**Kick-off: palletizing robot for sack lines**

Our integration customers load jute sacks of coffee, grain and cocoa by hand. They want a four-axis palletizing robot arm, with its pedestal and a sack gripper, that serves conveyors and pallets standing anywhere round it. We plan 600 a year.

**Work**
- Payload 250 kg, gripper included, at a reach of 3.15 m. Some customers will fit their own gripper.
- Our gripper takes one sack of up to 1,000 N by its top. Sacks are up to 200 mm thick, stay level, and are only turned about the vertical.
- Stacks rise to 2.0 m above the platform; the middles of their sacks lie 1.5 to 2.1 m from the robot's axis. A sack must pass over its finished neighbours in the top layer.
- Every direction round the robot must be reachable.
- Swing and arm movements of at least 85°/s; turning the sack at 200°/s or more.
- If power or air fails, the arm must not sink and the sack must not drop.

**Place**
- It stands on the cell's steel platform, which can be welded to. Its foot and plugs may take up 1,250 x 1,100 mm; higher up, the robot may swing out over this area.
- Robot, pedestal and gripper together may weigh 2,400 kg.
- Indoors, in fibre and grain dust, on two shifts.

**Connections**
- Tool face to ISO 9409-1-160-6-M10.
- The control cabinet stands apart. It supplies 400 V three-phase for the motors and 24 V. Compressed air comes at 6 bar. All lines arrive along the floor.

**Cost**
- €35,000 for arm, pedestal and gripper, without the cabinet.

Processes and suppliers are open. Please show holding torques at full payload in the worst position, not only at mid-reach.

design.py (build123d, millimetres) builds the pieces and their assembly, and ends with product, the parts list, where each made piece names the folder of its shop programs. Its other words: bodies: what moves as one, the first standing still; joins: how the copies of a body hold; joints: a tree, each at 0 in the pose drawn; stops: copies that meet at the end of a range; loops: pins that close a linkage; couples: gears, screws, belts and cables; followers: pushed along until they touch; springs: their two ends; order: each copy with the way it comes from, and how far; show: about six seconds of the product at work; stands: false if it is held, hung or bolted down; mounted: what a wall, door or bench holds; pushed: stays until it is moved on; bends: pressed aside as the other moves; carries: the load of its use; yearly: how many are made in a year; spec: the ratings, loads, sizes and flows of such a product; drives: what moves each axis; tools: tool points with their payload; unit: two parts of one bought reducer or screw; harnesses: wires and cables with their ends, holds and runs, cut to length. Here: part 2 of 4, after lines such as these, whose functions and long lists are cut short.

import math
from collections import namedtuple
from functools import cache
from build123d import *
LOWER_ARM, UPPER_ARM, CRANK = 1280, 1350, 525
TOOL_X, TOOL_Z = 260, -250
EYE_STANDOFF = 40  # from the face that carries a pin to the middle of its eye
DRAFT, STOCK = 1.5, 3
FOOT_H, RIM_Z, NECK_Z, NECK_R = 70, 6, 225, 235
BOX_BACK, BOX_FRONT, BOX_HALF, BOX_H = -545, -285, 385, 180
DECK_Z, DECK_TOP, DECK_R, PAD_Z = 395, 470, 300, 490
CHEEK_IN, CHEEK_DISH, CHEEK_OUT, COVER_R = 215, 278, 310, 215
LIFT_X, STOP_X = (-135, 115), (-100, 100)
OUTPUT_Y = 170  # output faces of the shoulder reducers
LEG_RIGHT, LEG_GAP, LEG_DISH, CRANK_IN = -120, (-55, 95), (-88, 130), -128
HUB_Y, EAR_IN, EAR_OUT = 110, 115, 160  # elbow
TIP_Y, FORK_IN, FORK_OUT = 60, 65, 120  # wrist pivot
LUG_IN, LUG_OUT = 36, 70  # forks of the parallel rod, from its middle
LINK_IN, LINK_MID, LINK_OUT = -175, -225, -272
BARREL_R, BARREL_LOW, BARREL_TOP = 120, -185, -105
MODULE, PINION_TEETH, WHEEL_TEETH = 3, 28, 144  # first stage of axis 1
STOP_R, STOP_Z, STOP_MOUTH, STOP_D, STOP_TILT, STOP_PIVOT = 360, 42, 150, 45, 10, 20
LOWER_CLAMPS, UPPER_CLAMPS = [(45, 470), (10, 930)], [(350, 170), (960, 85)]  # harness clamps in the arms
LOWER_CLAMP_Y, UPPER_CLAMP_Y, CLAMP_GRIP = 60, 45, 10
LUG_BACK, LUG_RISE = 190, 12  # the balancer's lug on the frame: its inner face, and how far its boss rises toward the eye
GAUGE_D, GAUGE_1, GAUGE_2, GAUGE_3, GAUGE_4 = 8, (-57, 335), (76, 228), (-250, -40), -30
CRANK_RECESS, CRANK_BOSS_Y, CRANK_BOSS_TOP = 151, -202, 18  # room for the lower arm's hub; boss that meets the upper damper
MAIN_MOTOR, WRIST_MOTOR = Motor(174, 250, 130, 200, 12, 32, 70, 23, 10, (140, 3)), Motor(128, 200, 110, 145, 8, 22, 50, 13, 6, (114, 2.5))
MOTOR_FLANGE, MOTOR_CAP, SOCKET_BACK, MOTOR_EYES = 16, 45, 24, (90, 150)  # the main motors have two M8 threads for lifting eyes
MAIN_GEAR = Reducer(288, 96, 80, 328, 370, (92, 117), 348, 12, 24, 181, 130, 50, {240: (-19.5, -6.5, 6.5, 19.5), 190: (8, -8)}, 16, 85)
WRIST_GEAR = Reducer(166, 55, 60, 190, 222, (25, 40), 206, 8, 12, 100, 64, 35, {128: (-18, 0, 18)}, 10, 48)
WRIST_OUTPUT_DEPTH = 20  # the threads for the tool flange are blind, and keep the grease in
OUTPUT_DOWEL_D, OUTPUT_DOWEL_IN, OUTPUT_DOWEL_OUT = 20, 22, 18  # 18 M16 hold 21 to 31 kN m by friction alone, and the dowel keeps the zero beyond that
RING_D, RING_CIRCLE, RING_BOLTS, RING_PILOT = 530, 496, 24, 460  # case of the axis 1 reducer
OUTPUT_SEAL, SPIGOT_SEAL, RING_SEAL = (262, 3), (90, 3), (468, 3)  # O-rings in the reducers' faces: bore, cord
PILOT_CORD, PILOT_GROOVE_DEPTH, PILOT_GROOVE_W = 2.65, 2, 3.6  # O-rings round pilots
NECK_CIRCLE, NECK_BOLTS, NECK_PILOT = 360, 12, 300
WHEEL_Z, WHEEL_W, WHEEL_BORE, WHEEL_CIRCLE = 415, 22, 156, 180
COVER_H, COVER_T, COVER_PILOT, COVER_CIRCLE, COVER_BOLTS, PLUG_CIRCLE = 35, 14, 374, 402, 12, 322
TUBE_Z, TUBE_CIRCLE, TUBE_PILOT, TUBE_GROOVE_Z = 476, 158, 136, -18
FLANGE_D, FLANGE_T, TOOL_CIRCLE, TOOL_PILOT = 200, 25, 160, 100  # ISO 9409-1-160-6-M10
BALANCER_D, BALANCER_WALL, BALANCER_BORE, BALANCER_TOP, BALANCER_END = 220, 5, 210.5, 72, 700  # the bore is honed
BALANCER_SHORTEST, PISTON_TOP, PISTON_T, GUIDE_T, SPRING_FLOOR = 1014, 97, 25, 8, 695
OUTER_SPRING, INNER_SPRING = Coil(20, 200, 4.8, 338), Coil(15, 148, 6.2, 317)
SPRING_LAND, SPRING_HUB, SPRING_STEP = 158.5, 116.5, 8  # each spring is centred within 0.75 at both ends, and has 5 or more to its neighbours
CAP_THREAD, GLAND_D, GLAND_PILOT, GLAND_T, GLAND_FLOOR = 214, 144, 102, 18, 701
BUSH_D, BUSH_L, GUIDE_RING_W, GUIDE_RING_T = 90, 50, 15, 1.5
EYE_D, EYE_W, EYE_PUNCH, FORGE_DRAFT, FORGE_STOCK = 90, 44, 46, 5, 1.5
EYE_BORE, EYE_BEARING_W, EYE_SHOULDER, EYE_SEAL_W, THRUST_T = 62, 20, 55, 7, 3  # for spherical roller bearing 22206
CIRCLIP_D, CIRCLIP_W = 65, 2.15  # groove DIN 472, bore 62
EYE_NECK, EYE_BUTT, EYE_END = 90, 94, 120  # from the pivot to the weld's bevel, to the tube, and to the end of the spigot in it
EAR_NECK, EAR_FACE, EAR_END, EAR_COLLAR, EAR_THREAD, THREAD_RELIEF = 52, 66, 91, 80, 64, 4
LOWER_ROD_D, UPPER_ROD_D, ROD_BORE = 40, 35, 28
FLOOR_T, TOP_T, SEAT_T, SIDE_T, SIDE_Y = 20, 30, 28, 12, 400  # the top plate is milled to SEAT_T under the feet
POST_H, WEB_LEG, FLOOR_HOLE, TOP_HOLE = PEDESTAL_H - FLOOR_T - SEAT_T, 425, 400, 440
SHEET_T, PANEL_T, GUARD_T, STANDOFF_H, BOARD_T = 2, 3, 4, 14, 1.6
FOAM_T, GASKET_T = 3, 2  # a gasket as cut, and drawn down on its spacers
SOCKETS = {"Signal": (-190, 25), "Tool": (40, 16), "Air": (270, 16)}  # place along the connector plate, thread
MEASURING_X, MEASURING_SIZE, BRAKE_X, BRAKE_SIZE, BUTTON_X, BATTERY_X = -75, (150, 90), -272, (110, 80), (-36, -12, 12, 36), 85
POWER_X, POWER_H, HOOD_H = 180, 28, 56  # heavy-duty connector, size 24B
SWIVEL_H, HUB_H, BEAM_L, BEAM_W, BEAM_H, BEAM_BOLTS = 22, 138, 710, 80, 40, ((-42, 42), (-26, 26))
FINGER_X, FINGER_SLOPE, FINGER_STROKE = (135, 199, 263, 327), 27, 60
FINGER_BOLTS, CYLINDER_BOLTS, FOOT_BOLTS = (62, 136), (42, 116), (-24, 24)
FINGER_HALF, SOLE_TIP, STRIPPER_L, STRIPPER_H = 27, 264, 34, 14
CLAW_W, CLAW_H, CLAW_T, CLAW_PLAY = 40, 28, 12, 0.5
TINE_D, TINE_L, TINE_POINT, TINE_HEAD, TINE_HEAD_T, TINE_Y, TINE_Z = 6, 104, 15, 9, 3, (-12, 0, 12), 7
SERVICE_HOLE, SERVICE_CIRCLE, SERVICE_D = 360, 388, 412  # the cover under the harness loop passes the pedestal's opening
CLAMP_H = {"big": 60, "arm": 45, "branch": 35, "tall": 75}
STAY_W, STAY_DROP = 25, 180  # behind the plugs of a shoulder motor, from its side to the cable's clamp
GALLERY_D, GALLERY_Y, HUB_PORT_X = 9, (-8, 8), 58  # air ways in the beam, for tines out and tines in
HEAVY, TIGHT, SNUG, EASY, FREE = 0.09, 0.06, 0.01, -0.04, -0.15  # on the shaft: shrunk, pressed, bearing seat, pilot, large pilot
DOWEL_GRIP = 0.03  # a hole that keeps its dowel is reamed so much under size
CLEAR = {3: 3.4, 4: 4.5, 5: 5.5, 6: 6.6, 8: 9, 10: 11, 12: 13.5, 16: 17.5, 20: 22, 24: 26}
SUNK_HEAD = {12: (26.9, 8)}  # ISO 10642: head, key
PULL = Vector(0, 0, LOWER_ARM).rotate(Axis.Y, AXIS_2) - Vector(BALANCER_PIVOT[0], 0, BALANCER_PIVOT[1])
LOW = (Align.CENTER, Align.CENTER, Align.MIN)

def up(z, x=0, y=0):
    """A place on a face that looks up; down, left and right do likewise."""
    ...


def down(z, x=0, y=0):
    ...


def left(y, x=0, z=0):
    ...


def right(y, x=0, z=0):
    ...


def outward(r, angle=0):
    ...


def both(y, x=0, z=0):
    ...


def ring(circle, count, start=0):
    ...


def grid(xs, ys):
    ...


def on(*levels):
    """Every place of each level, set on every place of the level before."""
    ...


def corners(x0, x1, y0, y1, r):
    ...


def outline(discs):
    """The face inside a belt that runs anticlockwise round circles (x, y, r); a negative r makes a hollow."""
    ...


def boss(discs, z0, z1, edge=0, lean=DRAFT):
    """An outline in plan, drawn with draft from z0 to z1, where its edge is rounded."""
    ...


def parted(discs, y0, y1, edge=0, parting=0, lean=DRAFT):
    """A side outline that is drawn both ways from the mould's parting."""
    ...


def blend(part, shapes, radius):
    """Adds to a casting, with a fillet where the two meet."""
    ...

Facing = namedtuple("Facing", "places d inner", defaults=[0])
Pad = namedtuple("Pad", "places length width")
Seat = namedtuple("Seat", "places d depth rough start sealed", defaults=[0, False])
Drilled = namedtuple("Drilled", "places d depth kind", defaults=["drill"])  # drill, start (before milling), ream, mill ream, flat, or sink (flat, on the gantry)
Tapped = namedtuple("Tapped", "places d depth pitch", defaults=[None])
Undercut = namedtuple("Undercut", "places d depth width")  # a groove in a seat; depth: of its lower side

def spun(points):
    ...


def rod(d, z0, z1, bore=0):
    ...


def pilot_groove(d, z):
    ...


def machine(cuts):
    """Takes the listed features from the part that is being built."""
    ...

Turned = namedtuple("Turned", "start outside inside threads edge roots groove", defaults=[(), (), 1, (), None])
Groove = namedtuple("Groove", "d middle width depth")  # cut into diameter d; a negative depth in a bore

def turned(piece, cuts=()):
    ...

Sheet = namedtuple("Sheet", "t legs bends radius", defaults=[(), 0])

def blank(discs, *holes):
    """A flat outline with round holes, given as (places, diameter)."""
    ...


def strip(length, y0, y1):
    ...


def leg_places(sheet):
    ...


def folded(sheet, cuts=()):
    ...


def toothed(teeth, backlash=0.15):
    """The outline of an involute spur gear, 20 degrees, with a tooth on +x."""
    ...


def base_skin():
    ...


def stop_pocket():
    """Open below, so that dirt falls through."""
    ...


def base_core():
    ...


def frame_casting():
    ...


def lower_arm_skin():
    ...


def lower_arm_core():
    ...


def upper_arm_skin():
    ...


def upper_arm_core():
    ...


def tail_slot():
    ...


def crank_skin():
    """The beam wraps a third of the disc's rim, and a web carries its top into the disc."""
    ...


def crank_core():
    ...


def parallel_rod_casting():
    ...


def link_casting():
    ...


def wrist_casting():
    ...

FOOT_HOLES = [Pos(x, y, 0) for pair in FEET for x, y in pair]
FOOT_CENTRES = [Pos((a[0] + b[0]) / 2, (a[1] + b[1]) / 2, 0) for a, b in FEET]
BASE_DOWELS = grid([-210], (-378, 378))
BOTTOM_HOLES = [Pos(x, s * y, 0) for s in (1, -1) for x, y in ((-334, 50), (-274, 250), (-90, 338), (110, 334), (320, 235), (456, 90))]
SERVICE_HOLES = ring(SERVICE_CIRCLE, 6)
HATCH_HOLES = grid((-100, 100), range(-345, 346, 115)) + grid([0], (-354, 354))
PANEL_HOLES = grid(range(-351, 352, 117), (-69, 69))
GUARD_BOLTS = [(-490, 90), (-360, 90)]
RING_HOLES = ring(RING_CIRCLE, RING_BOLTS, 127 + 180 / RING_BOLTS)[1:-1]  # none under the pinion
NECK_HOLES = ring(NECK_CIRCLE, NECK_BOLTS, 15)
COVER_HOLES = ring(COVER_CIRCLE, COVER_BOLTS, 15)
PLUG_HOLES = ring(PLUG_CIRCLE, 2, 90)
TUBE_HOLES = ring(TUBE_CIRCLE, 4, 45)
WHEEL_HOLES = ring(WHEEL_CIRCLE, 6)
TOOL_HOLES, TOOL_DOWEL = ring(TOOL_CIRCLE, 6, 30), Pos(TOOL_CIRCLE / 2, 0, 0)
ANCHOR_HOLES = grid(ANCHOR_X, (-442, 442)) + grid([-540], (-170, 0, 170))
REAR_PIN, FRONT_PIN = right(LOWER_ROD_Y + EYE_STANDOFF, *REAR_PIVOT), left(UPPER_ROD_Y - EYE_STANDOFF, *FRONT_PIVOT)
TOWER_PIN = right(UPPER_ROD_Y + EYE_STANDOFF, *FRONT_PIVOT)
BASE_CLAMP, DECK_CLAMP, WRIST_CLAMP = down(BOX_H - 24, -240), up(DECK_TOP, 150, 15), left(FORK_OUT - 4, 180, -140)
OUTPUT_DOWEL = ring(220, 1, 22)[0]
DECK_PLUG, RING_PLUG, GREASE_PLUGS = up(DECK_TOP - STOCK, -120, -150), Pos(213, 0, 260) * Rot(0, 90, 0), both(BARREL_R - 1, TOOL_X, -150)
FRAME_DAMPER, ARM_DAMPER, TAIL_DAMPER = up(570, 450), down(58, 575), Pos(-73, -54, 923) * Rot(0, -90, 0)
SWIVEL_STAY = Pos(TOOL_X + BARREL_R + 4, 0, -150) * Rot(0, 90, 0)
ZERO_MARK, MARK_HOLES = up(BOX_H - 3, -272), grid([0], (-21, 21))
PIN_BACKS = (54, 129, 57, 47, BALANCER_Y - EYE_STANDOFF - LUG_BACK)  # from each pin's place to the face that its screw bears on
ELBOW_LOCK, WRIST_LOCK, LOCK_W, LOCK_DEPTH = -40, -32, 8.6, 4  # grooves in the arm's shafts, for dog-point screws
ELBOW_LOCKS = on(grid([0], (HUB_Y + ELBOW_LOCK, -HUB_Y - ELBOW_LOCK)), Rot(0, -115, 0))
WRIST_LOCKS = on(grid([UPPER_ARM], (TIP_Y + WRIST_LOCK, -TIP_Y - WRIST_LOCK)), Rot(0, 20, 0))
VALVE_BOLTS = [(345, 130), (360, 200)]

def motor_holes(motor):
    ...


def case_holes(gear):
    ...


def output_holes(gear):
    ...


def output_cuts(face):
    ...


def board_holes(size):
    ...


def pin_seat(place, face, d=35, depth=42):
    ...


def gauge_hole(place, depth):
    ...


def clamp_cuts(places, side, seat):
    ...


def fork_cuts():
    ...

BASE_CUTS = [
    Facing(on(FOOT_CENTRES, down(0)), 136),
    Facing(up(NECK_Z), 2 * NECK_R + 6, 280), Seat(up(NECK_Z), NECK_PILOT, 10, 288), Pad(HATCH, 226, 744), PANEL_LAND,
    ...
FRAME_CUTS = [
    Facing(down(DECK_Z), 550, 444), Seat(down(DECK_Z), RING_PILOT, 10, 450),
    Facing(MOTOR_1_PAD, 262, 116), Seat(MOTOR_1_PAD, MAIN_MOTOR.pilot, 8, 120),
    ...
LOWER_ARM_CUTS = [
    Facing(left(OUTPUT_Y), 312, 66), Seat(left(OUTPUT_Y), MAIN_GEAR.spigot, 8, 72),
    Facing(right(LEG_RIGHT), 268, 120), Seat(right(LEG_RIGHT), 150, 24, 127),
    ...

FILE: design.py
UPPER_ARM_CUTS = [
    Facing(both(HUB_Y), 150, 44), Seat(both(HUB_Y), 60, 64, 50),
    Facing(both(TIP_Y, UPPER_ARM), 110, 32), Seat(both(TIP_Y, UPPER_ARM), 45, TIP_Y + 1, 37),
    *fork_cuts(),
    Drilled(both(84, 350, 215) + both(84, 345, 125) + both(66, 1060, 85) + both(66, 1052, 40), 8, 24, "start"),  # tooling holes
    *clamp_cuts(UPPER_CLAMPS, 84, UPPER_CLAMP_Y), Tapped(ARM_DAMPER, 10, 18),
    Tapped(on(ELBOW_LOCKS, up(77)), 12, 52), Tapped(on(WRIST_LOCKS, up(57)), 12, 40),
]
CRANK_CUTS = [
    Facing(right(-OUTPUT_Y), 292, 68), Facing(left(CRANK_IN + 2), 126, 68), Seat(right(-OUTPUT_Y), MAIN_GEAR.spigot, 46, 74),
    *fork_cuts(),
    *output_cuts(right(-OUTPUT_Y)), Facing(right(CRANK_BOSS_Y, *GAUGE_3), 36), gauge_hole(right(CRANK_BOSS_Y, *GAUGE_3), 16),
]
ROD_ENDS = [up(0), up(LOWER_ARM)]
PARALLEL_ROD_CUTS = [
    Facing(on(ROD_ENDS, both(28)), 104, 60), Seat(on(ROD_ENDS, left(28)), 80, 39.5, 65), Seat(on(ROD_ENDS, right(-28)), 72, 18, 65),
]
LINK_CUTS = [
    Facing([left(LINK_IN), right(LINK_OUT)], 136, 64), Seat(left(LINK_IN), 80, 20, 68), Seat(right(LINK_OUT), 80, 44, 68),
    *pin_seat(FRONT_PIN, 100), Facing(REAR_PIN, 100), Seat(REAR_PIN, 35, 42, 27), Drilled(REAR_PIN * down(-PIN_BACKS[1]), CLEAR[12], 76),
]
BARREL_UNDER, BARREL_OVER = down(BARREL_LOW, TOOL_X), up(BARREL_TOP, TOOL_X)
WRIST_CUTS = [
    Facing(both(FORK_OUT), 124, 58), Seat(both(FORK_OUT), 80, 45, 62), Seat(both(FORK_OUT), 72, 57, 62, 45), *pin_seat(TOWER_PIN, 104),
    Facing(BARREL_UNDER, 2 * BARREL_R + 4, 178), Seat(BARREL_UNDER, WRIST_GEAR.pilot, 18, 182, sealed=True),
    Pad(BARREL_OVER, 134, 126), Seat(BARREL_OVER, WRIST_MOTOR.pilot, 8, 104),
    Tapped(on(BARREL_UNDER, case_holes(WRIST_GEAR)) + on(BARREL_OVER, motor_holes(WRIST_MOTOR)), 8, 18),
    Tapped([left(-FORK_IN - 8, x, z) for x, z in VALVE_BOLTS] + [WRIST_CLAMP, SWIVEL_STAY], 8, 17),
    Tapped(GREASE_PLUGS, 10, 12, 1), Drilled(GREASE_PLUGS, 8, 32), gauge_hole(up(-155, TOOL_X) * outward(BARREL_R, GAUGE_4), 12),
]


def machined(casting, cuts, *cores):
    with BuildPart() as part:
        add(casting)
        for core in cores:
            add(core, mode=Mode.SUBTRACT)
        machine(cuts)
    return part.part


def make_base():
    return machined(base_skin(), BASE_CUTS, base_core(), stop_pocket())


def make_frame():
    return machined(frame_casting(), FRAME_CUTS)


def make_lower_arm():
    return machined(lower_arm_skin(), LOWER_ARM_CUTS, lower_arm_core())


def make_upper_arm():
    return machined(upper_arm_skin(), UPPER_ARM_CUTS, upper_arm_core(), tail_slot())


def make_crank():
    return machined(crank_skin(), CRANK_CUTS, crank_core())


def make_parallel_rod():
    return machined(parallel_rod_casting(), PARALLEL_ROD_CUTS)


def make_link():
    return machined(link_casting(), LINK_CUTS)


def make_wrist_housing():
    return machined(wrist_casting(), WRIST_CUTS)


COVER_SPIGOT, COVER_GROOVE = 10, (368.6, -8.3, -3.5)  # groove of a 3.55 O-ring
COVER_DOME = [(143, COVER_T), (128, COVER_H)]
COVER_DISH = [(173, 0), (174, -COVER_SPIGOT)]
GEAR_COVER_CUTS = [Drilled(on(up(COVER_T), COVER_HOLES), CLEAR[10], 16), Tapped(on(up(COVER_H), motor_holes(MAIN_MOTOR)), 12, 23),
                   Tapped(on(up(COVER_T), PLUG_HOLES), 20, 18, 1.5)]


def make_gear_cover():
    r, bore, (groove, z0, z1) = (COVER_PILOT + FREE) / 2, MAIN_MOTOR.pilot / 2, COVER_GROOVE
    with BuildPart() as part:
        with BuildSketch(Plane.XZ):
            Polygon((bore, 0), *COVER_DISH, (r - 0.5, -COVER_SPIGOT), (r, 0.5 - COVER_SPIGOT), (r, 0), (COVER_R, 0), (COVER_R - 1, COVER_T),
                    *COVER_DOME, (bore + 1, COVER_H), (bore, COVER_H - 1), align=None)
        revolve()
        add(rod(2 * r + 2, z0, z1, groove), mode=Mode.SUBTRACT)
        machine(GEAR_COVER_CUTS)
    return part.part


# ================================================================ turned pieces
EYE_SEAT = EYE_STANDOFF - EYE_BEARING_W / 2
JOURNAL = [(45, EYE_SEAT - 6), (45, 6, 38), (30 + SNUG, 31)]  # the seal's track and its lead-in, then bearing, washer and lock nut
EYE_PIN = Turned(-40, [(35 + TIGHT, 40), *JOURNAL], threads=[(30, 1.5, 61, 51, True)], roots=[(EYE_SEAT, 1)])
BALANCER_EYE_PIN = EYE_PIN._replace(start=LUG_RISE - 48, outside=[(50 + HEAVY, 48), (58, 4), (45, JOURNAL[0][1] - LUG_RISE - 4), *JOURNAL[1:]],
                                    roots=[(LUG_RISE + 4, 2), *EYE_PIN.roots])
# The upper arm passes close inside the wrist's tower, so the screw of that pin is countersunk in its washer
TOWER_WASHER_T = 4
TOWER_WASHER = Turned(-4, [(25 + FREE, 4), (35, TOWER_WASHER_T)], [(14.5, 1.8, 14.5), (14.5, 6.2, SUNK_HEAD[12][0])], edge=0.3)
# The right cones of elbow and wrist are clamped against a collar or shim and place the arm; the left ones stand 1 off theirs and set the preload.
ELBOW_GROOVE, WRIST_GROOVE = Groove(60, ELBOW_LOCK, LOCK_W, LOCK_DEPTH), Groove(45, WRIST_LOCK, LOCK_W, LOCK_DEPTH)
BALANCER_SHAFT = Turned(-55, [(60 + HEAVY, 55), (72, 21), (65 + SNUG, 39), (55, 65), *JOURNAL], threads=[(30, 1.5, 186, 176, True), (65, 2, 60, 43, True)],
                        roots=[(60, 3), (125, 3), (125 + EYE_SEAT, 1)], groove=ELBOW_GROOVE)
LINK_SHAFT = Turned(-55, [(60 + HEAVY, 55), (72, 22), (65 + SNUG, 38), (60, 4.5), (50 + SNUG, 86.5)], threads=[(50, 1.5, 151, 136, True), (65, 2, 60, 43, True)],
                    groove=ELBOW_GROOVE)
WRIST_SHAFT = Turned(-45, [(45 + TIGHT, 45), (56, 14), (50 + SNUG, 34)], threads=[(50, 1.5, 48, 33, True)], groove=WRIST_GROOVE)
ROD_PIN = Turned(-LUG_OUT - 5, [(70, 5), (50 + TIGHT, 58.5), (40 + SNUG, 22.5), (32 + EASY, 15)])
ROD_PIN_CUTS = [Tapped(up(26), 16, 30)]
ROD_SLEEVE = Turned(11.5, [(50 + EASY, 58.5)], [(32, 16), (CLEAR[16], 19), (26, 23.5)])
BEARING_RETAINER = Turned(11.5, [(80 + HEAVY, 16.5)], [(72, 16.5)], edge=0.5)
CRANK_JOURNAL = Turned(-36, [(80 + HEAVY, 36), (110, 5), (100 + SNUG, 25)], [(50, 66)])  # its bearing floats by 1
CABLE_TUBE = Turned(-234, [(127, 11, 135), (135, 193), (TUBE_PILOT + FREE, 30), (180, 8)], [(120, 242)], edge=2,  # its cone opens the lip seal, DIN 3760
                    groove=Groove(TUBE_PILOT, TUBE_GROOVE_Z, PILOT_GROOVE_W, PILOT_GROOVE_DEPTH))
CABLE_TUBE_CUTS = [Drilled(on(up(8), TUBE_HOLES), CLEAR[6], 10)]
STOP_PIN = Turned(-25, [(STOP_D, 370)], edge=3)
STOP_PIN_CUTS = [Drilled(left(STOP_D / 2), STOP_PIVOT + 0.5, STOP_D + 2)]
# The springs stand between the piston and the welded end wall. With the drawbar held out in a press, the cap unscrews without load.
CAP_FLOOR = -BALANCER_TOP - 20
BALANCER_TUBE = Turned(-BALANCER_END, [(BALANCER_D, BALANCER_END - BALANCER_TOP)], [(BALANCER_BORE, BALANCER_END - BALANCER_TOP - 27), (CAP_THREAD - 2.2, 6), (CAP_THREAD, 21)],
                       [(CAP_THREAD, 2, -BALANCER_TOP, CAP_FLOOR - 1, False)], 0.5)
BALANCER_CAP = Turned(CAP_FLOOR, [(CAP_THREAD, 20), (BALANCER_D, BALANCER_TOP - EAR_FACE)], [(EAR_THREAD + 4, 5), (EAR_THREAD, -EAR_FACE - CAP_FLOOR - 5)],
                      [(CAP_THREAD, 2, CAP_FLOOR, -BALANCER_TOP - 3, True), (EAR_THREAD, 2, -EAR_FACE, CAP_FLOOR + 5, False)],
                      groove=Groove(CAP_THREAD, -BALANCER_TOP - THREAD_RELIEF / 2, THREAD_RELIEF, 1.5))
JACK_HOLES = on(up(-EAR_FACE), ring(140, 2))  # two M12 screws in these push the piston, and set the length for fitting and removal
BALANCER_CAP_CUTS = [Tapped(JACK_HOLES, 12, 30)]
BALANCER_END_WALL = Turned(-BALANCER_END - 15, [(BALANCER_D, 11), (BALANCER_D, 4, BALANCER_D - 8), (BALANCER_BORE + FREE, BALANCER_END - SPRING_FLOOR),
                                                (SPRING_LAND, SPRING_STEP), (SPRING_HUB, 17)], [(GLAND_D + 1, 14), (GLAND_PILOT, 31)], edge=1.5)
GLAND_HOLES = ring(126, 6, 30)
END_WALL_CUTS = [Tapped(on(GLAND_HOLES, down(-GLAND_FLOOR)), 6, 17)]
# The gland carries wiper, grease room and bush, and comes off over the drawbar while the springs stay shut in.
BALANCER_GLAND = Turned(0, [(GLAND_D, GLAND_T), (GLAND_PILOT + EASY, 47)], [(BUSH_D, 7), (84, 8), (BUSH_D, BUSH_L)], edge=0.5, groove=Groove(84, 11, 4, -12))
GLAND_NIPPLE = down(0, 51)
GLAND_CUTS = [Drilled(on(GLAND_HOLES, down(0)), CLEAR[6], GLAND_T + 1), Tapped(GLAND_NIPPLE, 6, 8)]
PISTON = Turned(-45, [(SPRING_HUB, 12), (SPRING_LAND, SPRING_STEP), (BALANCER_BORE - 1, PISTON_T)], [(76, 8), (72, 37)], [(72, 2, 0, -37, False)], 1,
                groove=Groove(BALANCER_BORE - 1, -PISTON_T / 2, GUIDE_RING_W + 0.2, GUIDE_RING_T - 0.5))
PISTON_CUTS = [Drilled(ring(96, 4), 10, 46)]  # air ways, which also take the pin spanner
GUIDE_SEAT = [(SPRING_HUB, 22), (SPRING_LAND, SPRING_STEP)]
SPRING_GUIDE = Turned(-34, [*GUIDE_SEAT, (206, GUIDE_T), *GUIDE_SEAT[::-1]], [(84, 9), (BUSH_D, BUSH_L + 9)], edge=1.5)
DRAWBAR_TOP = BALANCER_SHORTEST - PISTON_TOP
DRAWBAR_TUBE = Turned(EAR_FACE, [(76, 5, 80), (80, DRAWBAR_TOP - EAR_FACE - 50), (72, 45)], [(EAR_THREAD, 28), (EAR_THREAD - 2.2, 6), (60, DRAWBAR_TOP - EAR_FACE - 34)],
                      [(72, 2, DRAWBAR_TOP, DRAWBAR_TOP - 41, True), (EAR_THREAD, 2, EAR_FACE, EAR_FACE + 28, False)], 0.5)
# Half of the 24 tines, loaded at their points by 1000 N at 1.5 g, bend with 305 MPa, a quarter of what the hardened steel bears.
TINE = Turned(0, [(TINE_HEAD, TINE_HEAD_T), (TINE_D, TINE_L - TINE_HEAD_T - TINE_POINT), (TINE_D, TINE_POINT, 1)], edge=0)
TOOL_FLANGE = Turned(0, [(FLANGE_D, FLANGE_T)], [(TOOL_PILOT, 8), (WRIST_GEAR.spigot, FLANGE_T - 8)])
TOOL_FLANGE_CUTS = [Drilled(on(output_holes(WRIST_GEAR), down(0)), CLEAR[10], 26), Drilled(on(output_holes(WRIST_GEAR), down(0)), 17, 11, "flat"),
                    Tapped(on(TOOL_HOLES, down(0)), 10, 28), Drilled(TOOL_DOWEL * down(0), 10, 14, "mill ream")]
FLANGE_GAUGE_HOLE = gauge_hole(up(FLANGE_T / 2) * outward(FLANGE_D / 2, GAUGE_4), 8)
GRIPPER_HUB = Turned(-HUB_H, [(140, 50), (FLANGE_D, HUB_H - 50)], [(76, 1.6), (70, HUB_H - 8.2), (TOOL_PILOT, 6.6)], edge=3)
HUB_PORT = up(0, HUB_PORT_X, GALLERY_Y[1])  # the bore carries one air line and this hole the other
GRIPPER_HUB_CUTS = [Drilled(on(TOOL_HOLES, down(50 - HUB_H)), 18, 40, "flat"), Drilled(on(TOOL_HOLES, down(-48)), CLEAR[10], 48),
                    Tapped(on(grid(*BEAM_BOLTS), down(-HUB_H)), 10, 23), Drilled(HUB_PORT * down(-HUB_H), 12, 1.6, "flat"),
                    Drilled(on(HUB_PORT, [up(0), down(-HUB_H)]), 8, HUB_H / 2 + 1)]
PINION = Turned(0, [(MODULE * (PINION_TEETH + 2), 28), (52, 27)], [(41, 7), (MAIN_MOTOR.shaft, 48)], edge=0.3)
CENTRE_GEAR = Turned(0, [(MODULE * (WHEEL_TEETH + 2), WHEEL_W)], [(WHEEL_BORE, WHEEL_W)], edge=0.3)
CENTRE_GEAR_CUTS = [Drilled(on(up(WHEEL_W), WHEEL_HOLES), CLEAR[8], 24), Drilled(on(up(WHEEL_W), ring(310, 12, 15)), 50, 24, "flat")]
KEYWAY_TOP = 19.3  # DIN 6885, shaft 32


def pin_thread(pin):
    return [Tapped(down(pin.start), 12, 32)]


def make_eye_pin():
    return turned(EYE_PIN, pin_thread(EYE_PIN))


def make_tower_washer():
    return turned(TOWER_WASHER)


def make_balancer_pin():
    return turned(BALANCER_EYE_PIN, pin_thread(BALANCER_EYE_PIN))


def make_balancer_shaft():
    return turned(BALANCER_SHAFT)


def make_link_shaft():
    return turned(LINK_SHAFT)


def make_wrist_shaft():
    return turned(WRIST_SHAFT)


def make_rod_pin():
    return turned(ROD_PIN, ROD_PIN_CUTS)


def make_rod_sleeve():
    return turned(ROD_SLEEVE)


def make_bearing_retainer():
    return turned(BEARING_RETAINER)


def make_crank_journal():
    return turned(CRANK_JOURNAL)


def make_cable_tube():
    return turned(CABLE_TUBE, CABLE_TUBE_CUTS)


def make_stop_pin():
    return turned(STOP_PIN, STOP_PIN_CUTS)


def make_balancer_cap():
    return turned(BALANCER_CAP, BALANCER_CAP_CUTS)


def make_balancer_end_wall():
    return turned(BALANCER_END_WALL, END_WALL_CUTS)


def make_balancer_gland():
    return turned(BALANCER_GLAND, GLAND_CUTS)


def make_piston():
    return turned(PISTON, PISTON_CUTS)


def make_spring_guide():
    return turned(SPRING_GUIDE)


def make_drawbar():
    return turned(DRAWBAR_TUBE)


def make_tine():
    return turned(TINE)


def make_tool_flange():
    return turned(TOOL_FLANGE, [*TOOL_FLANGE_CUTS, FLANGE_GAUGE_HOLE])


def make_gripper_hub():
    return turned(GRIPPER_HUB, GRIPPER_HUB_CUTS)


def make_pinion():
    with BuildPart() as part:
        extrude(toothed(PINION_TEETH), 28, dir=(0, 0, 1))
        Cylinder(26, 55, align=LOW)
        with Locations(down(0)):
            CounterBoreHole(MAIN_MOTOR.shaft / 2, 20.5, 7)
        Box(KEYWAY_TOP, MAIN_MOTOR.key, 55, align=(Align.MIN, Align.CENTER, Align.MIN), mode=Mode.SUBTRACT)
    return part.part


def make_centre_gear():
    with BuildPart() as part:
        extrude(toothed(WHEEL_TEETH), WHEEL_W, dir=(0, 0, 1))
        Hole(WHEEL_BORE / 2)
        machine(CENTRE_GEAR_CUTS)
    return part.part


def tube(d, wall, z0, z1):
    with BuildPart() as part:
        with BuildSketch(Plane.XY.offset(z0)):
            Circle(d / 2)
            Circle(d / 2 - wall, mode=Mode.SUBTRACT)
        extrude(amount=z1 - z0)
    return part.part


LOWER_ROD_TUBE = (LOWER_ROD_D, (LOWER_ROD_D - ROD_BORE) / 2, EYE_BUTT, LOWER_ARM - EYE_BUTT)
UPPER_ROD_TUBE = (UPPER_ROD_D, (UPPER_ROD_D - ROD_BORE) / 2, EYE_BUTT, UPPER_ARM - EYE_BUTT)
DRAWN_OUT = PULL.length - BALANCER_SHORTEST
SPRING_L = (SPRING_FLOOR - PISTON_TOP - PISTON_T - GUIDE_T - DRAWN_OUT) / 2
INNER_SPRING_L = SPRING_L - 2 * SPRING_STEP


def make_lower_rod():
    return tube(*LOWER_ROD_TUBE)


def make_upper_rod():
    return tube(*UPPER_ROD_TUBE)


def make_balancer_tube():
    return turned(BALANCER_TUBE)


def make_outer_spring():
    return tube(OUTER_SPRING.outer, OUTER_SPRING.wire, 0, SPRING_L)


def make_inner_spring():
    return tube(INNER_SPRING.outer, INNER_SPRING.wire, 0, INNER_SPRING_L)


# ================================================================ forged eyes and ears: shank along z, bearing along y, cap on the left
EYE_FACES, EYE_DEPTH = both(EYE_W / 2), (EYE_W + EYE_BEARING_W) / 2
EYE_NIPPLE = Rot(0, -80, 0) * up(EYE_D / 2)  # feeds the groove of the bearing's outer ring
EYE_CUTS = [Facing(EYE_FACES, EYE_D + 2, EYE_PUNCH), Seat(EYE_FACES[0], EYE_BORE, EYE_DEPTH, EYE_PUNCH), Seat(EYE_FACES[1], EYE_BORE, EYE_SEAL_W, EYE_PUNCH),
            Seat(EYE_FACES[0], EYE_SHOULDER, EYE_W - EYE_SEAL_W + 1, EYE_PUNCH, EYE_DEPTH), Undercut(EYE_FACES[0], CIRCLIP_D, EYE_DEPTH - EYE_BEARING_W, CIRCLIP_W),
            Tapped(EYE_NIPPLE, 6, 7), Drilled(EYE_NIPPLE, 3, 15)]
EYE_SHANK = Turned(EYE_NECK, [(LOWER_ROD_D, EYE_BUTT - EYE_NECK, ROD_BORE + 2), (ROD_BORE + FREE, EYE_END - EYE_BUTT)])  # the spigot centres the tube and backs the weld
EAR_SHANK = Turned(EAR_NECK, [(EAR_COLLAR, EAR_FACE - EAR_NECK), (EAR_THREAD, EAR_END - EAR_FACE)], threads=[(EAR_THREAD, 2, EAR_END, EAR_FACE + 3, True)],
                   groove=Groove(EAR_THREAD, EAR_FACE + THREAD_RELIEF / 2, THREAD_RELIEF, 1.5))
FORGED_HALF = EYE_W / 2 + FORGE_STOCK


@cache
def eye_head():
    rim = EYE_D / 2 - FORGED_HALF * math.tan(math.radians(FORGE_DRAFT))
    with BuildPart() as part:
        with BuildSketch(Plane.XY.offset(26)):
            Ellipse(31, 16)
        with BuildSketch(Plane.XY.offset(EYE_NECK)):
            Circle(LOWER_ROD_D / 2)
        loft()
        with BuildSketch() as section:
            Polygon((0, -FORGED_HALF), (rim, -FORGED_HALF), (EYE_D / 2, 0), (rim, FORGED_HALF), (0, FORGED_HALF), align=None)
            fillet(section.vertices().sort_by(Axis.X)[2:], 4)
        blend(part, revolve(axis=Axis.Y, mode=Mode.PRIVATE), 3)
    return part.part


@cache
def ear_head():
    with BuildPart() as part:
        add(parted([(0, 0, EYE_D / 2), (20, EAR_NECK + 2, 8), (-20, EAR_NECK + 2, 8)], -FORGED_HALF, FORGED_HALF, 4, lean=FORGE_DRAFT))
        add(rod(EAR_COLLAR - 2, 0, EAR_NECK) & parted(corners(-60, 60, EAR_NECK - 5, EAR_END, 5), -EAR_COLLAR / 2, EAR_COLLAR / 2, lean=FORGE_DRAFT))
    return part.part


def make_eye():
    return machined(eye_head() + turned(EYE_SHANK), EYE_CUTS)


def make_balancer_ear():
    return machined(ear_head() + turned(EAR_SHANK), EYE_CUTS)


# ================================================================ plate and sheet
def frame_gasket(length, width, rim, holes):
    face = blank(corners(-length / 2, length / 2, -width / 2, width / 2, 8), (holes, 10))
    return Sheet(FOAM_T, [(0, (face - outline(corners(rim[0] - length / 2, length / 2 - rim[0], rim[1] - width / 2, width / 2 - rim[1], 10))).face())])


FLOOR_PLATE = Sheet(FLOOR_T, [(0, blank(corners(-610, 480, -475, 475, 15), (grid((-570, 440), (-435, 435)), 26), (ANCHOR_HOLES, CLEAR[20]), (Location(), FLOOR_HOLE)))])
TOP_PLATE = Sheet(TOP_T, [(0, blank(corners(-500, 440, -445, 445, 20), (Location(), TOP_HOLE)))])
TOP_PLATE_CUTS = [Facing(on(up(SEAT_T), FOOT_CENTRES), 140), Facing(on(up(SEAT_T), [hole for hole in BOTTOM_HOLES if hole.position.X < 440]), 24),
                  Tapped(on(up(SEAT_T), FOOT_HOLES), 24, SEAT_T + 7), Drilled(on(up(SEAT_T), BASE_DOWELS), 16 - DOWEL_GRIP, 17, "ream")]
PEDESTAL_SIDE = Sheet(SIDE_T, [(0, blank([(-470, 0), (415, 0), (415, POST_H), (-470, POST_H)]))])
PEDESTAL_RIB = Sheet(SIDE_T, [(0, blank(strip(25, 0, POST_H)))])
PEDESTAL_WEB = Sheet(10, [(WEB_LEG, blank(strip(WEB_LEG, 0, POST_H)))] * 2, [(70, 0, POST_H)], 16)
HAND_HOLE = outline(corners(50, 345, 40, POST_H - 40, 60))  # the way to the service cover
FRONT_WEB_LEG = (PEDESTAL_WEB.legs[0][1] - HAND_HOLE).face()
PEDESTAL_FRONT_WEB = PEDESTAL_WEB._replace(legs=[(WEB_LEG, FRONT_WEB_LEG), (WEB_LEG, FRONT_WEB_LEG.mirror(Plane.YZ.offset(WEB_LEG / 2)))])
HATCH_COVER = Sheet(SHEET_T, [(0, blank(corners(-110, 110, -368, 368, 8), (HATCH_HOLES, CLEAR[6])))])
HATCH_GASKET, PANEL_GASKET = frame_gasket(220, 736, (22, 34), HATCH_HOLES), frame_gasket(730, 160, (30, 22), PANEL_HOLES)
BOTTOM_PLATE = Sheet(SHEET_T, [(0, blank([(-330, -60, 18), (-240, -300, 44), (120, -324, 20), (325, -230, 22), (440, -125, 28), (440, 125, 28),
                                          (325, 230, 22), (120, 324, 20), (-240, 300, 44), (-330, 60, 18)], (BOTTOM_HOLES, CLEAR[6]),
                                         (Location(), SERVICE_HOLE), (SERVICE_HOLES, 6), (ring(580, 3), 8)))])  # with drains
SERVICE_COVER = Sheet(SHEET_T, [(0, blank([(0, 0, SERVICE_D / 2)], (SERVICE_HOLES, 7)))])
COVER_INLAY = Sheet(SHEET_T, [(0, blank([(0, 0, SERVICE_HOLE / 2 - 1)]))])  # fills the opening, so that the harness slides on a level floor
STANDOFFS = on(up(0, MEASURING_X), board_holes(MEASURING_SIZE)) + on(up(0, BRAKE_X), board_holes(BRAKE_SIZE))
BUTTONS, BATTERY_HOLES = grid(BUTTON_X, [0]), grid([0], (-42, 42))
POWER_HOLES, BUTTON_GUARD_HOLES, EARTH_STUD = grid((-65, 65), (-16, 16)), grid([0], (-20, 20)), up(0, 312, 36)
PANEL_BLANK = blank(corners(-365, 365, -80, 80, 8), (PANEL_HOLES, CLEAR[6]), (STANDOFFS, 4.2), (on(up(0, BRAKE_X), BUTTONS), 12.4), (EARTH_STUD, 6),
                    (on(up(0, BATTERY_X), BATTERY_HOLES), CLEAR[4]), *((up(0, x), d + 0.4) for x, d in SOCKETS.values()))
CONNECTOR_PLATE = Sheet(PANEL_T, [(0, (PANEL_BLANK - outline(corners(POWER_X - 56, POWER_X + 56, -17.5, 17.5, 2))).face())])
CONNECTOR_PLATE_CUTS = [Tapped(on(up(PANEL_T, POWER_X), POWER_HOLES) + on(up(PANEL_T, BRAKE_X), BUTTON_GUARD_HOLES), 4, PANEL_T + 2)]
BUTTON_GUARD = Sheet(12, [(0, blank(corners(-55, 55, -28, 28, 6)))])  # the buttons lie 5 below its face

BUTTON_GUARD_CUTS = [Drilled(on(up(BUTTON_GUARD.t), holes), d, BUTTON_GUARD.t + 1) for holes, d in ((BUTTONS, 18), (BUTTON_GUARD_HOLES, CLEAR[4]))]
ZERO_PLATE = Sheet(3, [(0, blank([(-8, -30), (8, -30), (8, -3), (3, 0), (8, 3), (8, 30), (-8, 30)], (MARK_HOLES, CLEAR[4])))])
GUARD_BACK, GUARD_TOP, GUARD_DROP = -620, 96, 160
GUARD_HALF = BOX_HALF - (BOX_H - RIM_Z) * math.tan(math.radians(DRAFT)) - GUARD_T * math.tan(math.radians(45 - DRAFT / 2))
GUARD_LOW = (BOX_H - RIM_Z) / math.cos(math.radians(DRAFT)) - GUARD_T * math.tan(math.radians(45 - DRAFT / 2)) - GUARD_DROP
GUARD_CHEEK = blank([(0, 30), (GUARD_DROP, 0), (GUARD_DROP, GUARD_TOP), (GUARD_DROP - 6, GUARD_TOP), (GUARD_DROP - 6, 315), (72, 315), (66, 278), (0, 278)],
                    ([Pos(z - GUARD_LOW, x - GUARD_BACK, 0) for x, z in GUARD_BOLTS], CLEAR[8]))
CABLE_GUARD = Sheet(GUARD_T, [(GUARD_DROP, GUARD_CHEEK), (2 * GUARD_HALF, blank(strip(2 * GUARD_HALF, 0, GUARD_TOP))),
                              (GUARD_DROP, GUARD_CHEEK.mirror(Plane.YZ.offset(GUARD_DROP / 2)))], [(DRAFT - 90, 0, GUARD_TOP)] * 2, GUARD_T)
STOP_LUG = Sheet(25, [(0, blank([(STOP_X[0], 0, 34), (-57, -64, -30), (0, -88, 22), (57, -64, -30), (STOP_X[1], 0, 34)]))])
STOP_LUG_CUTS = [Drilled(on(up(25), grid(STOP_X, [0])), CLEAR[16], 28)]
VALVE_HOLES = grid((30, 110), [175])
VALVE_TAB_TOP = 290  # under the upper arm, also while axis 3 squeezes its damper
VALVE_BRACKET = Sheet(4, [(90, blank(strip(90, 110, 225), ([Pos(x - 330, z, 0) for x, z in VALVE_BOLTS], CLEAR[8]))),
                                (140, blank([(0, 110), (12, 110), (12, 40), (140, 40), (140, 240), (100, 240), (90, VALVE_TAB_TOP), (50, VALVE_TAB_TOP), (40, 240), (12, 240), (12, 225), (0, 225)],
                                            (VALVE_HOLES, CLEAR[6])))], [(-90, 110, 225)], 4)
STAY_T, STAY_BEND, STAY_START = 5, 6, MOTOR_EYES[0] - 14
STAY_FOOT, STAY_LEG = MAIN_MOTOR.length - SOCKET_BACK - CLAMP_H["branch"] - STAY_T - STAY_BEND - STAY_START, STAY_DROP + 14 - STAY_T - STAY_BEND
CABLE_STAY = Sheet(STAY_T, [(length, blank(strip(length, -STAY_W / 2, STAY_W / 2))) for length in (STAY_FOOT, STAY_LEG)], [(90, -STAY_W / 2, STAY_W / 2)], STAY_BEND)
STAY_HOLES, STAY_CLAMP = [up(STAY_T, z - STAY_START) for z in MOTOR_EYES], leg_places(CABLE_STAY)[1] * down(0, STAY_LEG - 14)
CABLE_STAY_CUTS = [Drilled(STAY_HOLES, CLEAR[8], STAY_T + 1), Tapped(STAY_CLAMP, 8, STAY_T + 3)]
# Four brackets alone bear 1000 N at 1.5 g with 215 MPa.
FINGER_FOOT = blank(strip(80, -FINGER_HALF, FINGER_HALF)) - outline([(35 + y, 0, 5.5) for y in GALLERY_Y])
FINGER_BRACKET = Sheet(8, [(80, FINGER_FOOT.face()), (SOLE_TIP, blank(strip(SOLE_TIP, -FINGER_HALF, FINGER_HALF)))], [(-FINGER_SLOPE, -FINGER_HALF, FINGER_HALF)], 12)
FINGER_LEG = leg_places(FINGER_BRACKET)[1] * up(FINGER_BRACKET.t)
STRIPPER_HOLES = grid([SOLE_TIP - 26], (-21, 21))
FINGER_BRACKET_CUTS = [Tapped(on(FINGER_LEG, grid(CYLINDER_BOLTS, [0]) + STRIPPER_HOLES), 5, FINGER_BRACKET.t + 3),
                       Drilled(on(up(FINGER_BRACKET.t, 35), grid(FOOT_BOLTS, [0])), CLEAR[8], FINGER_BRACKET.t + 1)]


def make_floor_plate():
    return folded(FLOOR_PLATE)


def make_top_plate():
    return folded(TOP_PLATE, TOP_PLATE_CUTS)


def make_pedestal_side():
    return folded(PEDESTAL_SIDE)


def make_pedestal_rib():
    return folded(PEDESTAL_RIB)


def make_pedestal_web():
    return folded(PEDESTAL_WEB)


def make_pedestal_front_web():
    return folded(PEDESTAL_FRONT_WEB)


def make_service_cover():
    return folded(SERVICE_COVER)


def make_cover_inlay():
    return folded(COVER_INLAY)


def make_cable_stay():
    return folded(CABLE_STAY, CABLE_STAY_CUTS)


def make_hatch_cover():
    return folded(HATCH_COVER)


def make_hatch_gasket():
    return folded(HATCH_GASKET)


def make_panel_gasket():
    return folded(PANEL_GASKET)


def make_bottom_plate():
    return folded(BOTTOM_PLATE)


def make_connector_plate():
    return folded(CONNECTOR_PLATE, CONNECTOR_PLATE_CUTS)


def make_button_guard():
    return folded(BUTTON_GUARD, BUTTON_GUARD_CUTS)


def make_zero_mark():
    return folded(ZERO_PLATE)


def make_cable_guard():
    return folded(CABLE_GUARD)


def make_stop_lug():
    return folded(STOP_LUG, STOP_LUG_CUTS)


def make_valve_bracket():
    return folded(VALVE_BRACKET)


def make_finger_bracket():
    return folded(FINGER_BRACKET, FINGER_BRACKET_CUTS)


# ================================================================ gripper beam and covers, boards
FINGERS = [Rot(0, 0, half) * Pos(x, 0, 0) * Rot(0, 0, 90 - 180 * (k % 2)) for half in (0, 180) for k, x in enumerate(FINGER_X)]
BEAM_ENDS = on(up(-BEAM_H / 2), grid([0], GALLERY_Y), ring(0, 2), outward(BEAM_L / 2))
FITTINGS = grid([finger.position.X for finger in FINGERS], GALLERY_Y)
GRIPPER_BEAM_CUTS = [Drilled(grid(*BEAM_BOLTS), CLEAR[10], 42), Drilled([up(0, 0, GALLERY_Y[0]), HUB_PORT], 7, 18), Tapped(FITTINGS, 5, 19),
                     Tapped(on(FINGERS, grid(FOOT_BOLTS, [0])), 8, 19), Tapped(BEAM_ENDS, 10, 12, 1)]


def make_gripper_beam():
    with BuildPart() as part:
        with BuildSketch(Plane.YZ):
            with Locations((0, -BEAM_H / 2)):
                Rectangle(BEAM_W, BEAM_H)
            with Locations(*grid(GALLERY_Y, [-BEAM_H / 2])):
                Circle(GALLERY_D / 2, mode=Mode.SUBTRACT)
        extrude(amount=BEAM_L / 2, both=True)
        machine(GRIPPER_BEAM_CUTS)
    return part.part


# The brackets' tips land on the sack. The tines run 58 out of them, down and outward, to 13 under the cloth, which the two rows hold taut between them.
# Drawn back, they lie 2 inside the strippers
TINE_HOLES, CLAW_HOLES = grid([-TINE_Z], TINE_Y), grid([-20], (-8, 8))
CLAW_CUTS = [Drilled(on(TINE_HOLES, down(0)), TINE_D + 0.2, CLAW_T + 1), Drilled(on(TINE_HOLES, down(0)), TINE_HEAD + 0.5, TINE_HEAD_T, "flat"),
             Drilled(on(CLAW_HOLES, down(0)), CLEAR[5], CLAW_T + 1)]
STRIPPER_CUTS = [Drilled(on(up(STRIPPER_H), STRIPPER_HOLES), CLEAR[5], STRIPPER_H + 1), Drilled(on(outward(SOLE_TIP), TINE_HOLES), TINE_D + 0.3, STRIPPER_L + 1)]


def make_claw():
    """Holds three tines by their heads against the cylinder's yoke."""
    with BuildPart() as part:
        with Locations((-CLAW_PLAY, 0)):
            Box(CLAW_H, CLAW_W, CLAW_T, align=(Align.MAX, Align.CENTER, Align.MIN))
        machine(CLAW_CUTS)
    return part.part


def make_stripper():
    """Guides the tines, so that the sack's weight stays off the piston rods, and wipes the cloth from them."""
    with BuildPart() as part:
        with Locations((SOLE_TIP, 0)):
            Box(STRIPPER_L, 2 * FINGER_HALF + 1, STRIPPER_H, align=(Align.MAX, Align.CENTER, Align.MIN))
        machine(STRIPPER_CUTS)
    return part.part


SHELL_SPAN, SHELL_W, SHELL_H, SHELL_WALL, CYLINDER_H = (-85, 262), 62, 72, 3, 30
SHELL_ROOT, WELL_D, MOUTH_H, MOUTH_LEAN = SHELL_WALL / 2, 15, STRIPPER_H + 0.5, 8


def finger_shell(inset=0):
    """The outside, with two screw wells; with inset, the room inside. A well meets roof and floor in a bend of even wall."""
    plan = corners(SHELL_SPAN[0] + inset, SHELL_SPAN[1] - inset, inset - SHELL_W / 2, SHELL_W / 2 - inset, 14 - inset)
    with BuildPart() as part:
        add(boss(plan, 0, SHELL_H - inset, 10 - inset))
        add([boss([(x, 0, WELL_D / 2 + inset)], SHELL_H + 1, CYLINDER_H + SHELL_WALL - inset, SHELL_ROOT + inset) for x in FINGER_BOLTS], mode=Mode.SUBTRACT)
        fillet(part.faces().sort_by(Axis.Z)[-1].inner_wires().edges(), SHELL_ROOT + SHELL_WALL - inset)
    return part.part


def finger_mouth(end=SOLE_TIP, half=SHELL_W):
    """The step in the rim, over the stripper."""
    foot = SOLE_TIP - 20
    side = [(foot, 0), (end, 0), (end, MOUTH_H), (foot + MOUTH_H * math.tan(math.radians(MOUTH_LEAN)), MOUTH_H)]
    return Solid.extrude(Face(Wire.make_polygon([(x, -half, z) for x, z in side])), (0, 2 * half, 0))


def make_finger_cover():
    with BuildPart() as part:
        add(finger_shell())
        add(finger_shell(SHELL_WALL), mode=Mode.SUBTRACT)
        add(finger_mouth(), mode=Mode.SUBTRACT)
        with Locations(*grid(FINGER_BOLTS, [0])):
            Hole(CLEAR[5] / 2)
    return part.part


BUTTON_PINS = grid([0], (-2.5, 2.5))


def board(size, *holes):
    with BuildPart() as part:
        extrude(blank([(x * size[0] / 2, y * size[1] / 2) for x, y in ((-1, -1), (1, -1), (1, 1), (-1, 1))], (board_holes(size), 3.2), *holes), BOARD_T, dir=(0, 0, 1))
    return part.part


def make_measurement_board():
    return board(MEASURING_SIZE)


def make_brake_board():
    return board(BRAKE_SIZE, (on(BUTTONS, BUTTON_PINS), 1.3))


# ================================================================ bought parts
CAP_HEAD = {3: (5.5, 2.5), 4: (7, 3), 5: (8.5, 4), 6: (10, 5), 8: (13, 6), 10: (16, 8), 12: (18, 10), 16: (24, 14)}  # head, key
BUTTON_HEAD = {4: (7.6, 2.2, 2.5), 5: (9.5, 2.75, 3), 6: (10.5, 3.3, 4), 8: (14, 4.4, 5)}  # head, height, key


def hexagon(flats, z0, z1):
    corner = Vector(flats / math.sqrt(3), 0, z0)
    return Solid.extrude(Face(Wire.make_polygon([corner.rotate(Axis.Z, 60 * k) for k in range(6)])), (0, 0, z1 - z0))


def block(x0, x1, y0, y1, z0, z1):
    return Solid.make_box(x1 - x0, y1 - y0, z1 - z0, Plane((x0, y0, z0)))


def unit(solids, hollows=()):
    with BuildPart() as part:
        add(solids)
        if hollows:
            add(hollows, mode=Mode.SUBTRACT)
    return part.part


def copies(shape, *levels):
    return [place * shape for place in on(*levels)]


@cache
def cap_screw(d, length):
    head, key = CAP_HEAD[d]
    return unit(spun([(0, -length), (d / 2, -length), (d / 2, 0), (head / 2, 0), (head / 2, d), (0, d)]), [hexagon(key, 0.45 * d, d)])


@cache
def button_screw(d, length):
    head, high, key = BUTTON_HEAD[d]
    return unit(spun([(0, -length), (d / 2, -length), (d / 2, 0), (head / 2, 0), (head / 2, 0.3 * high), (0.3 * head, high), (0, high)]), [hexagon(key, 0.4 * high, high)])


def sunk_screw(d, length):
    head, key = SUNK_HEAD[d]
    return unit(spun([(0, -length), (d / 2, -length), (d / 2, (d - head) / 2), (head / 2, 0), (0, 0)]), [hexagon(key, -0.4 * d, 0)])


def hex_bolt(d, length, flats, high):
    return unit([rod(d, -length, 0), hexagon(flats, 0, high)])


def washer(bore, d, t):
    return unit(rod(d, 0, t, bore))


def lock_nut(bore, d, t):
    return unit(rod(d, 0, t, bore), copies(block(d / 2 - 2.5, d, -3, 3, 0, t), ring(0, 4)))


def end_cap(d, high=9):
    return unit(spun([(0, 0), (d / 2 - 1, 0), (d / 2, -1), (d / 2, -high), (d / 2 - 3, -high), (d / 2 - 3, -2), (0, -2)]))


def make_lock_screw():
    return unit([rod(8.5, 0, 6), rod(12, 6, 35)], [hexagon(6, 28, 35)])


def make_taper_plug():
    return unit(rod(10, -8, 0), [hexagon(5, -4, 0)])


def make_nipple():
    return unit([rod(6, -5, 0), hexagon(7, 0, 3), spun([(0, 3), (2.4, 3), (2.4, 5), (3.25, 6.5), (2, 9), (0, 9)])])


def make_diamond_pin():
    return unit(rod(16, 0, 32), copies(block(-9, 9, 5, 9, 16, 32), ring(0, 2, 30) + ring(0, 2, -30)))


def o_ring(bore, cord):
    return unit(Solid.make_torus((bore + cord) / 2, cord / 2))


def pilot_ring(d, z):
    return up(z) * o_ring(d - 2 * PILOT_GROOVE_DEPTH, PILOT_CORD)


def face_groove(bore, cord):
    return rod(bore + 2.8 * cord, 0, 0.78 * cord, bore)


def face_ring(bore, cord):
    return up(0.39 * cord) * o_ring(bore, cord)


def races(bore, d, width):
    """Inner ring with its rollers, and outer ring, of a rolling bearing."""
    r, step, edge = (bore + d) / 4, (d - bore) / 10, width / 5
    inner = [(bore / 2, 0), (r - step, 0), (r - step, edge), (r + step, edge), (r + step, width - edge), (r - step, width - edge), (r - step, width), (bore / 2, width)]
    lip, track, edge = r + step / 2, r + step + 0.02, edge - 0.02
    outer = [(d / 2, 0), (d / 2, width), (lip, width), (lip, width - edge), (track, width - edge), (track, edge), (lip, edge), (lip, 0)]
    return unit(spun(inner)), unit(spun(outer))


def taper_races(bore, d, width):
    """The cup stands back from the face that the nut bears on."""
    cone, cup = races(bore, d, width)
    return cone, cup & rod(d + 1, 0, width - 2)


def eye_races():
    """The inner ring's chamfer clears the root of the journal."""
    inner, outer = races(30, EYE_BORE, EYE_BEARING_W)
    return unit(inner, [spun([(0, 0), (16.1, 0), (15, 1.1), (0, 1.1)])]), outer


def make_circlip():
    return unit(rod(CIRCLIP_D, 0, 2), [Pos(1.2, 0, 0) * rod(56, 0, 2), block(0, CIRCLIP_D, -7, 7, 0, 2)])


def make_guide_ring():
    return unit(rod(BALANCER_BORE - 0.1, -GUIDE_RING_W / 2, GUIDE_RING_W / 2, BALANCER_BORE - 2 * GUIDE_RING_T), [block(-2, 2, 0, BALANCER_D, -10, 10)])


def grease_ring(bore, d):
    return unit([rod(d, 0, 0.5, bore + 0.2), rod(d, -1.95, 0, d - 1)])


def octagon(side, cut, r):
    a, b = side / 2 - r, side / 2 - cut - 0.41 * r
    return [(x, y, r) for x, y in ((a, -b), (a, b), (b, a), (-b, a), (-a, b), (-a, -b), (-b, -a), (b, -a))]


MOTOR_SOCKETS = {"motor": (0, 26, "M23 6"), "coil": (-29, 12, "M12 4"), "feedback": (29, 12, "M12 8")}  # power, brake, resolver: place, diameter, plug


def motor_socket(motor, x=0):
    return left(motor.side / 2 + 14, x, motor.length - SOCKET_BACK)


EYE_THREADS = [left(MAIN_MOTOR.side / 2 - 2, 0, z) * Rot(0, 0, -90) for z in MOTOR_EYES]


def make_stator(motor):
    top, half = motor.length - MOTOR_CAP, motor.side / 2
    return unit([boss(corners(-half, half, -half, half, 10), 0, MOTOR_FLANGE, lean=0), rod(motor.pilot + EASY, -5, 0),
                 boss(octagon(motor.side - 4, 0.26 * motor.side, 8), MOTOR_FLANGE, top, lean=0)],
                [rod(motor.shaft + 8.1, -5, top), rod(half + 1, 30, top - 55), rod(0.7 * motor.side, top - 40, top - 8),
                 face_groove(*motor.seal), *copies(rod(CLEAR[motor.bolt], 0, MOTOR_FLANGE), motor_holes(motor)),
                 *copies(rod(8, -14, 0), EYE_THREADS * (motor is MAIN_MOTOR))])


def make_rotor(motor):
    top = motor.length - MOTOR_CAP
    return unit([rod(motor.shaft + SNUG, -motor.reach, 0), rod(motor.shaft + 8, -motor.shoulder, top), rod(motor.side / 2, 30.1, top - 55.1), rod(16, top, top + 24),
                 block(0, motor.shaft / 2 + 0.3 * motor.key, 0.02 - motor.key / 2, motor.key / 2 - 0.02, 4 - motor.reach, -motor.shoulder - 6)],
                [rod(8, -motor.reach, 20 - motor.reach)])


def make_brake(motor):
    return unit(rod(0.7 * motor.side, motor.length - MOTOR_CAP - 40, motor.length - MOTOR_CAP - 8, motor.shaft + 8.4))


def make_resolver():
    return washer(16.6, 52, 22)


def make_motor_cap(motor):
    top = motor.length - MOTOR_CAP
    return unit([boss(octagon(motor.side, 0.27 * motor.side, 10), top, motor.length, 6), *(motor_socket(motor, x) * rod(d, -24, 0) for x, d, _ in MOTOR_SOCKETS.values()),
                 *copies(rod(9, motor.length - 1, motor.length + 4), ring(motor.side - 28, 4))],
                [rod(0.7 * motor.side, top, motor.length - 5), *(motor_socket(motor, x) * rod(d - 3, -12, 0, d - 6) for x, d, _ in MOTOR_SOCKETS.values())])


def make_gear_case(gear):
    top = max(gear.length, gear.seat[1])
    return unit([rod(gear.pilot + FREE, 8, top), rod(gear.flange, *gear.seat)],
                [rod(gear.output + 0.1, 0, top), rod(gear.output + 10.1, 0.2 * gear.length - 0.05, 0.3 * gear.length + 0.05), pilot_groove(gear.pilot, gear.groove),
                 rod(gear.cranks + gear.planet + 4, gear.length, top + 1), *copies(rod(CLEAR[gear.bolt], *gear.seat), case_holes(gear))])


def disc_room(gear):
    return round(0.34 * gear.length), round(0.76 * gear.length)


def carrier_posts(gear, grown, z0, z1):
    r = 0.8 * gear.output_bolt + grown
    post = [(hole.position.X, hole.position.Y, r) for hole in output_holes(gear)[::3]]
    return copies(boss(post, z0, z1, lean=0), ring(0, 3))


def make_carrier(gear):
    low, high = disc_room(gear)
    hole = rod(gear.output_bolt, 0, WRIST_OUTPUT_DEPTH) if gear is WRIST_GEAR else rod(CLEAR[gear.output_bolt], 0, gear.length)
    return unit([rod(gear.spigot + EASY, -6, 0), rod(gear.output, 0, low), rod(gear.output + 10, 0.2 * gear.length, 0.3 * gear.length),
                 rod(gear.output, high, gear.length), *carrier_posts(gear, 0, low, high)],
                copies(hole, output_holes(gear)) + copies(rod(0.3 * gear.planet, 8, gear.length), ring(gear.cranks, 3))
                + [rod(gear.sun, high, gear.length)]
                + [face_groove(*OUTPUT_SEAL), face_groove(*SPIGOT_SEAL), OUTPUT_DOWEL * rod(OUTPUT_DOWEL_D - EASY, 0, OUTPUT_DOWEL_OUT + 2)] * (gear is MAIN_GEAR))


def make_cycloid_discs(gear):
    """Both discs, each on its own eccentric, with the shim between them."""
    low, high = disc_room(gear)
    middle, d = (low + high) / 2, gear.output - 4
    return unit([Pos(1.5, 0, 0) * rod(d, low + 0.5, middle - 1), Pos(-1.5, 0, 0) * rod(d, middle + 1, high - 0.5), rod(gear.cranks / 2, middle - 1, middle + 1)],
                [rod(gear.cranks / 3, low, high), *carrier_posts(gear, 3, low, high), *copies(rod(0.42 * gear.planet, low, high), ring(gear.cranks, 3))])


def make_eccentric_shaft(gear):
    low, high = disc_room(gear)
    return unit([rod(0.3 * gear.planet, 8, gear.length + 2), rod(0.42 * gear.planet, low + 0.5, high - 0.5),
                 rod(gear.planet, gear.length + 2, gear.length + 2 + gear.output_bolt)])


def make_input_gear(gear, motor, length):
    return unit(rod(gear.sun, -motor.shoulder - length, -motor.shoulder),
                [rod(motor.shaft, -motor.reach - 2, 0), rod(CLEAR[8], -100, 0), rod(16, -100, -motor.reach - 8),
                 block(0, motor.shaft / 2 + 0.33 * motor.key, -motor.key / 2, motor.key / 2, -motor.reach, 0)])


def make_ring_carrier():
    return unit([rod(NECK_PILOT + FREE, NECK_Z - 8, NECK_Z), rod(450, NECK_Z, 296), rod(400, 296, 385), rod(420, 325, 355)],
                [rod(140, 200, 400), rod(200.1, 335, 400), rod(212.1, 349.9, 365.1), rod(160, NECK_Z - 8, 270), *copies(rod(16, NECK_Z, NECK_Z + 32), NECK_HOLES),
                 RING_PLUG * rod(44, 0, 13), RING_PLUG * rod(20, -16, 0)])


def make_ring_case():
    return unit([rod(470, 298, 322), rod(RING_D, 322, DECK_Z), rod(RING_PILOT + FREE, DECK_Z, DECK_Z + 8)],
                [rod(400.1, 290, 410), rod(420.1, 324.95, 355.05), down(DECK_Z) * face_groove(*RING_SEAL), *copies(rod(CLEAR[12], 340, DECK_Z), RING_HOLES),
                 *copies(boss([(0, 0, 12), (20, 0, 17)], 322, DECK_Z - 32, lean=0), ring(RING_CIRCLE, RING_BOLTS, 127 + 180 / RING_BOLTS))])


def make_ring_input():
    return unit([rod(200, 337, WHEEL_Z), rod(212, 350, 365), rod(WHEEL_BORE + EASY, WHEEL_Z, WHEEL_Z + 30)],
                [rod(140, 330, 450), *copies(rod(8, WHEEL_Z - 18, WHEEL_Z), WHEEL_HOLES)])


def damper(length, width, high):
    return unit([boss(corners(-length / 2, length / 2, -width / 2, width / 2, 8), 0, high, 4, 4), rod(10, -14, 0)], [rod(20, 24, high), hexagon(8, 18, 24)])


def cable_clamp(bore, high, stud=False):
    """Two halves with a hinge and a latch, on a post with a stud or a tapped foot."""
    across = up(high) * outward(0)
    solids = [hexagon(15, 0, high - bore / 2 - 1), across * rod(bore + 12, -10, 10), across * Pos(0, bore / 2 + 6, 0) * rod(6, -10, 10),
              across * block(-6, 6, -bore / 2 - 9, -bore / 2 - 3, -6, 6)]
    return unit(solids + [rod(8, -9, 0)] * stud, [across * rod(bore, -11, 11)] + [rod(8, 0, 14)] * (not stud))
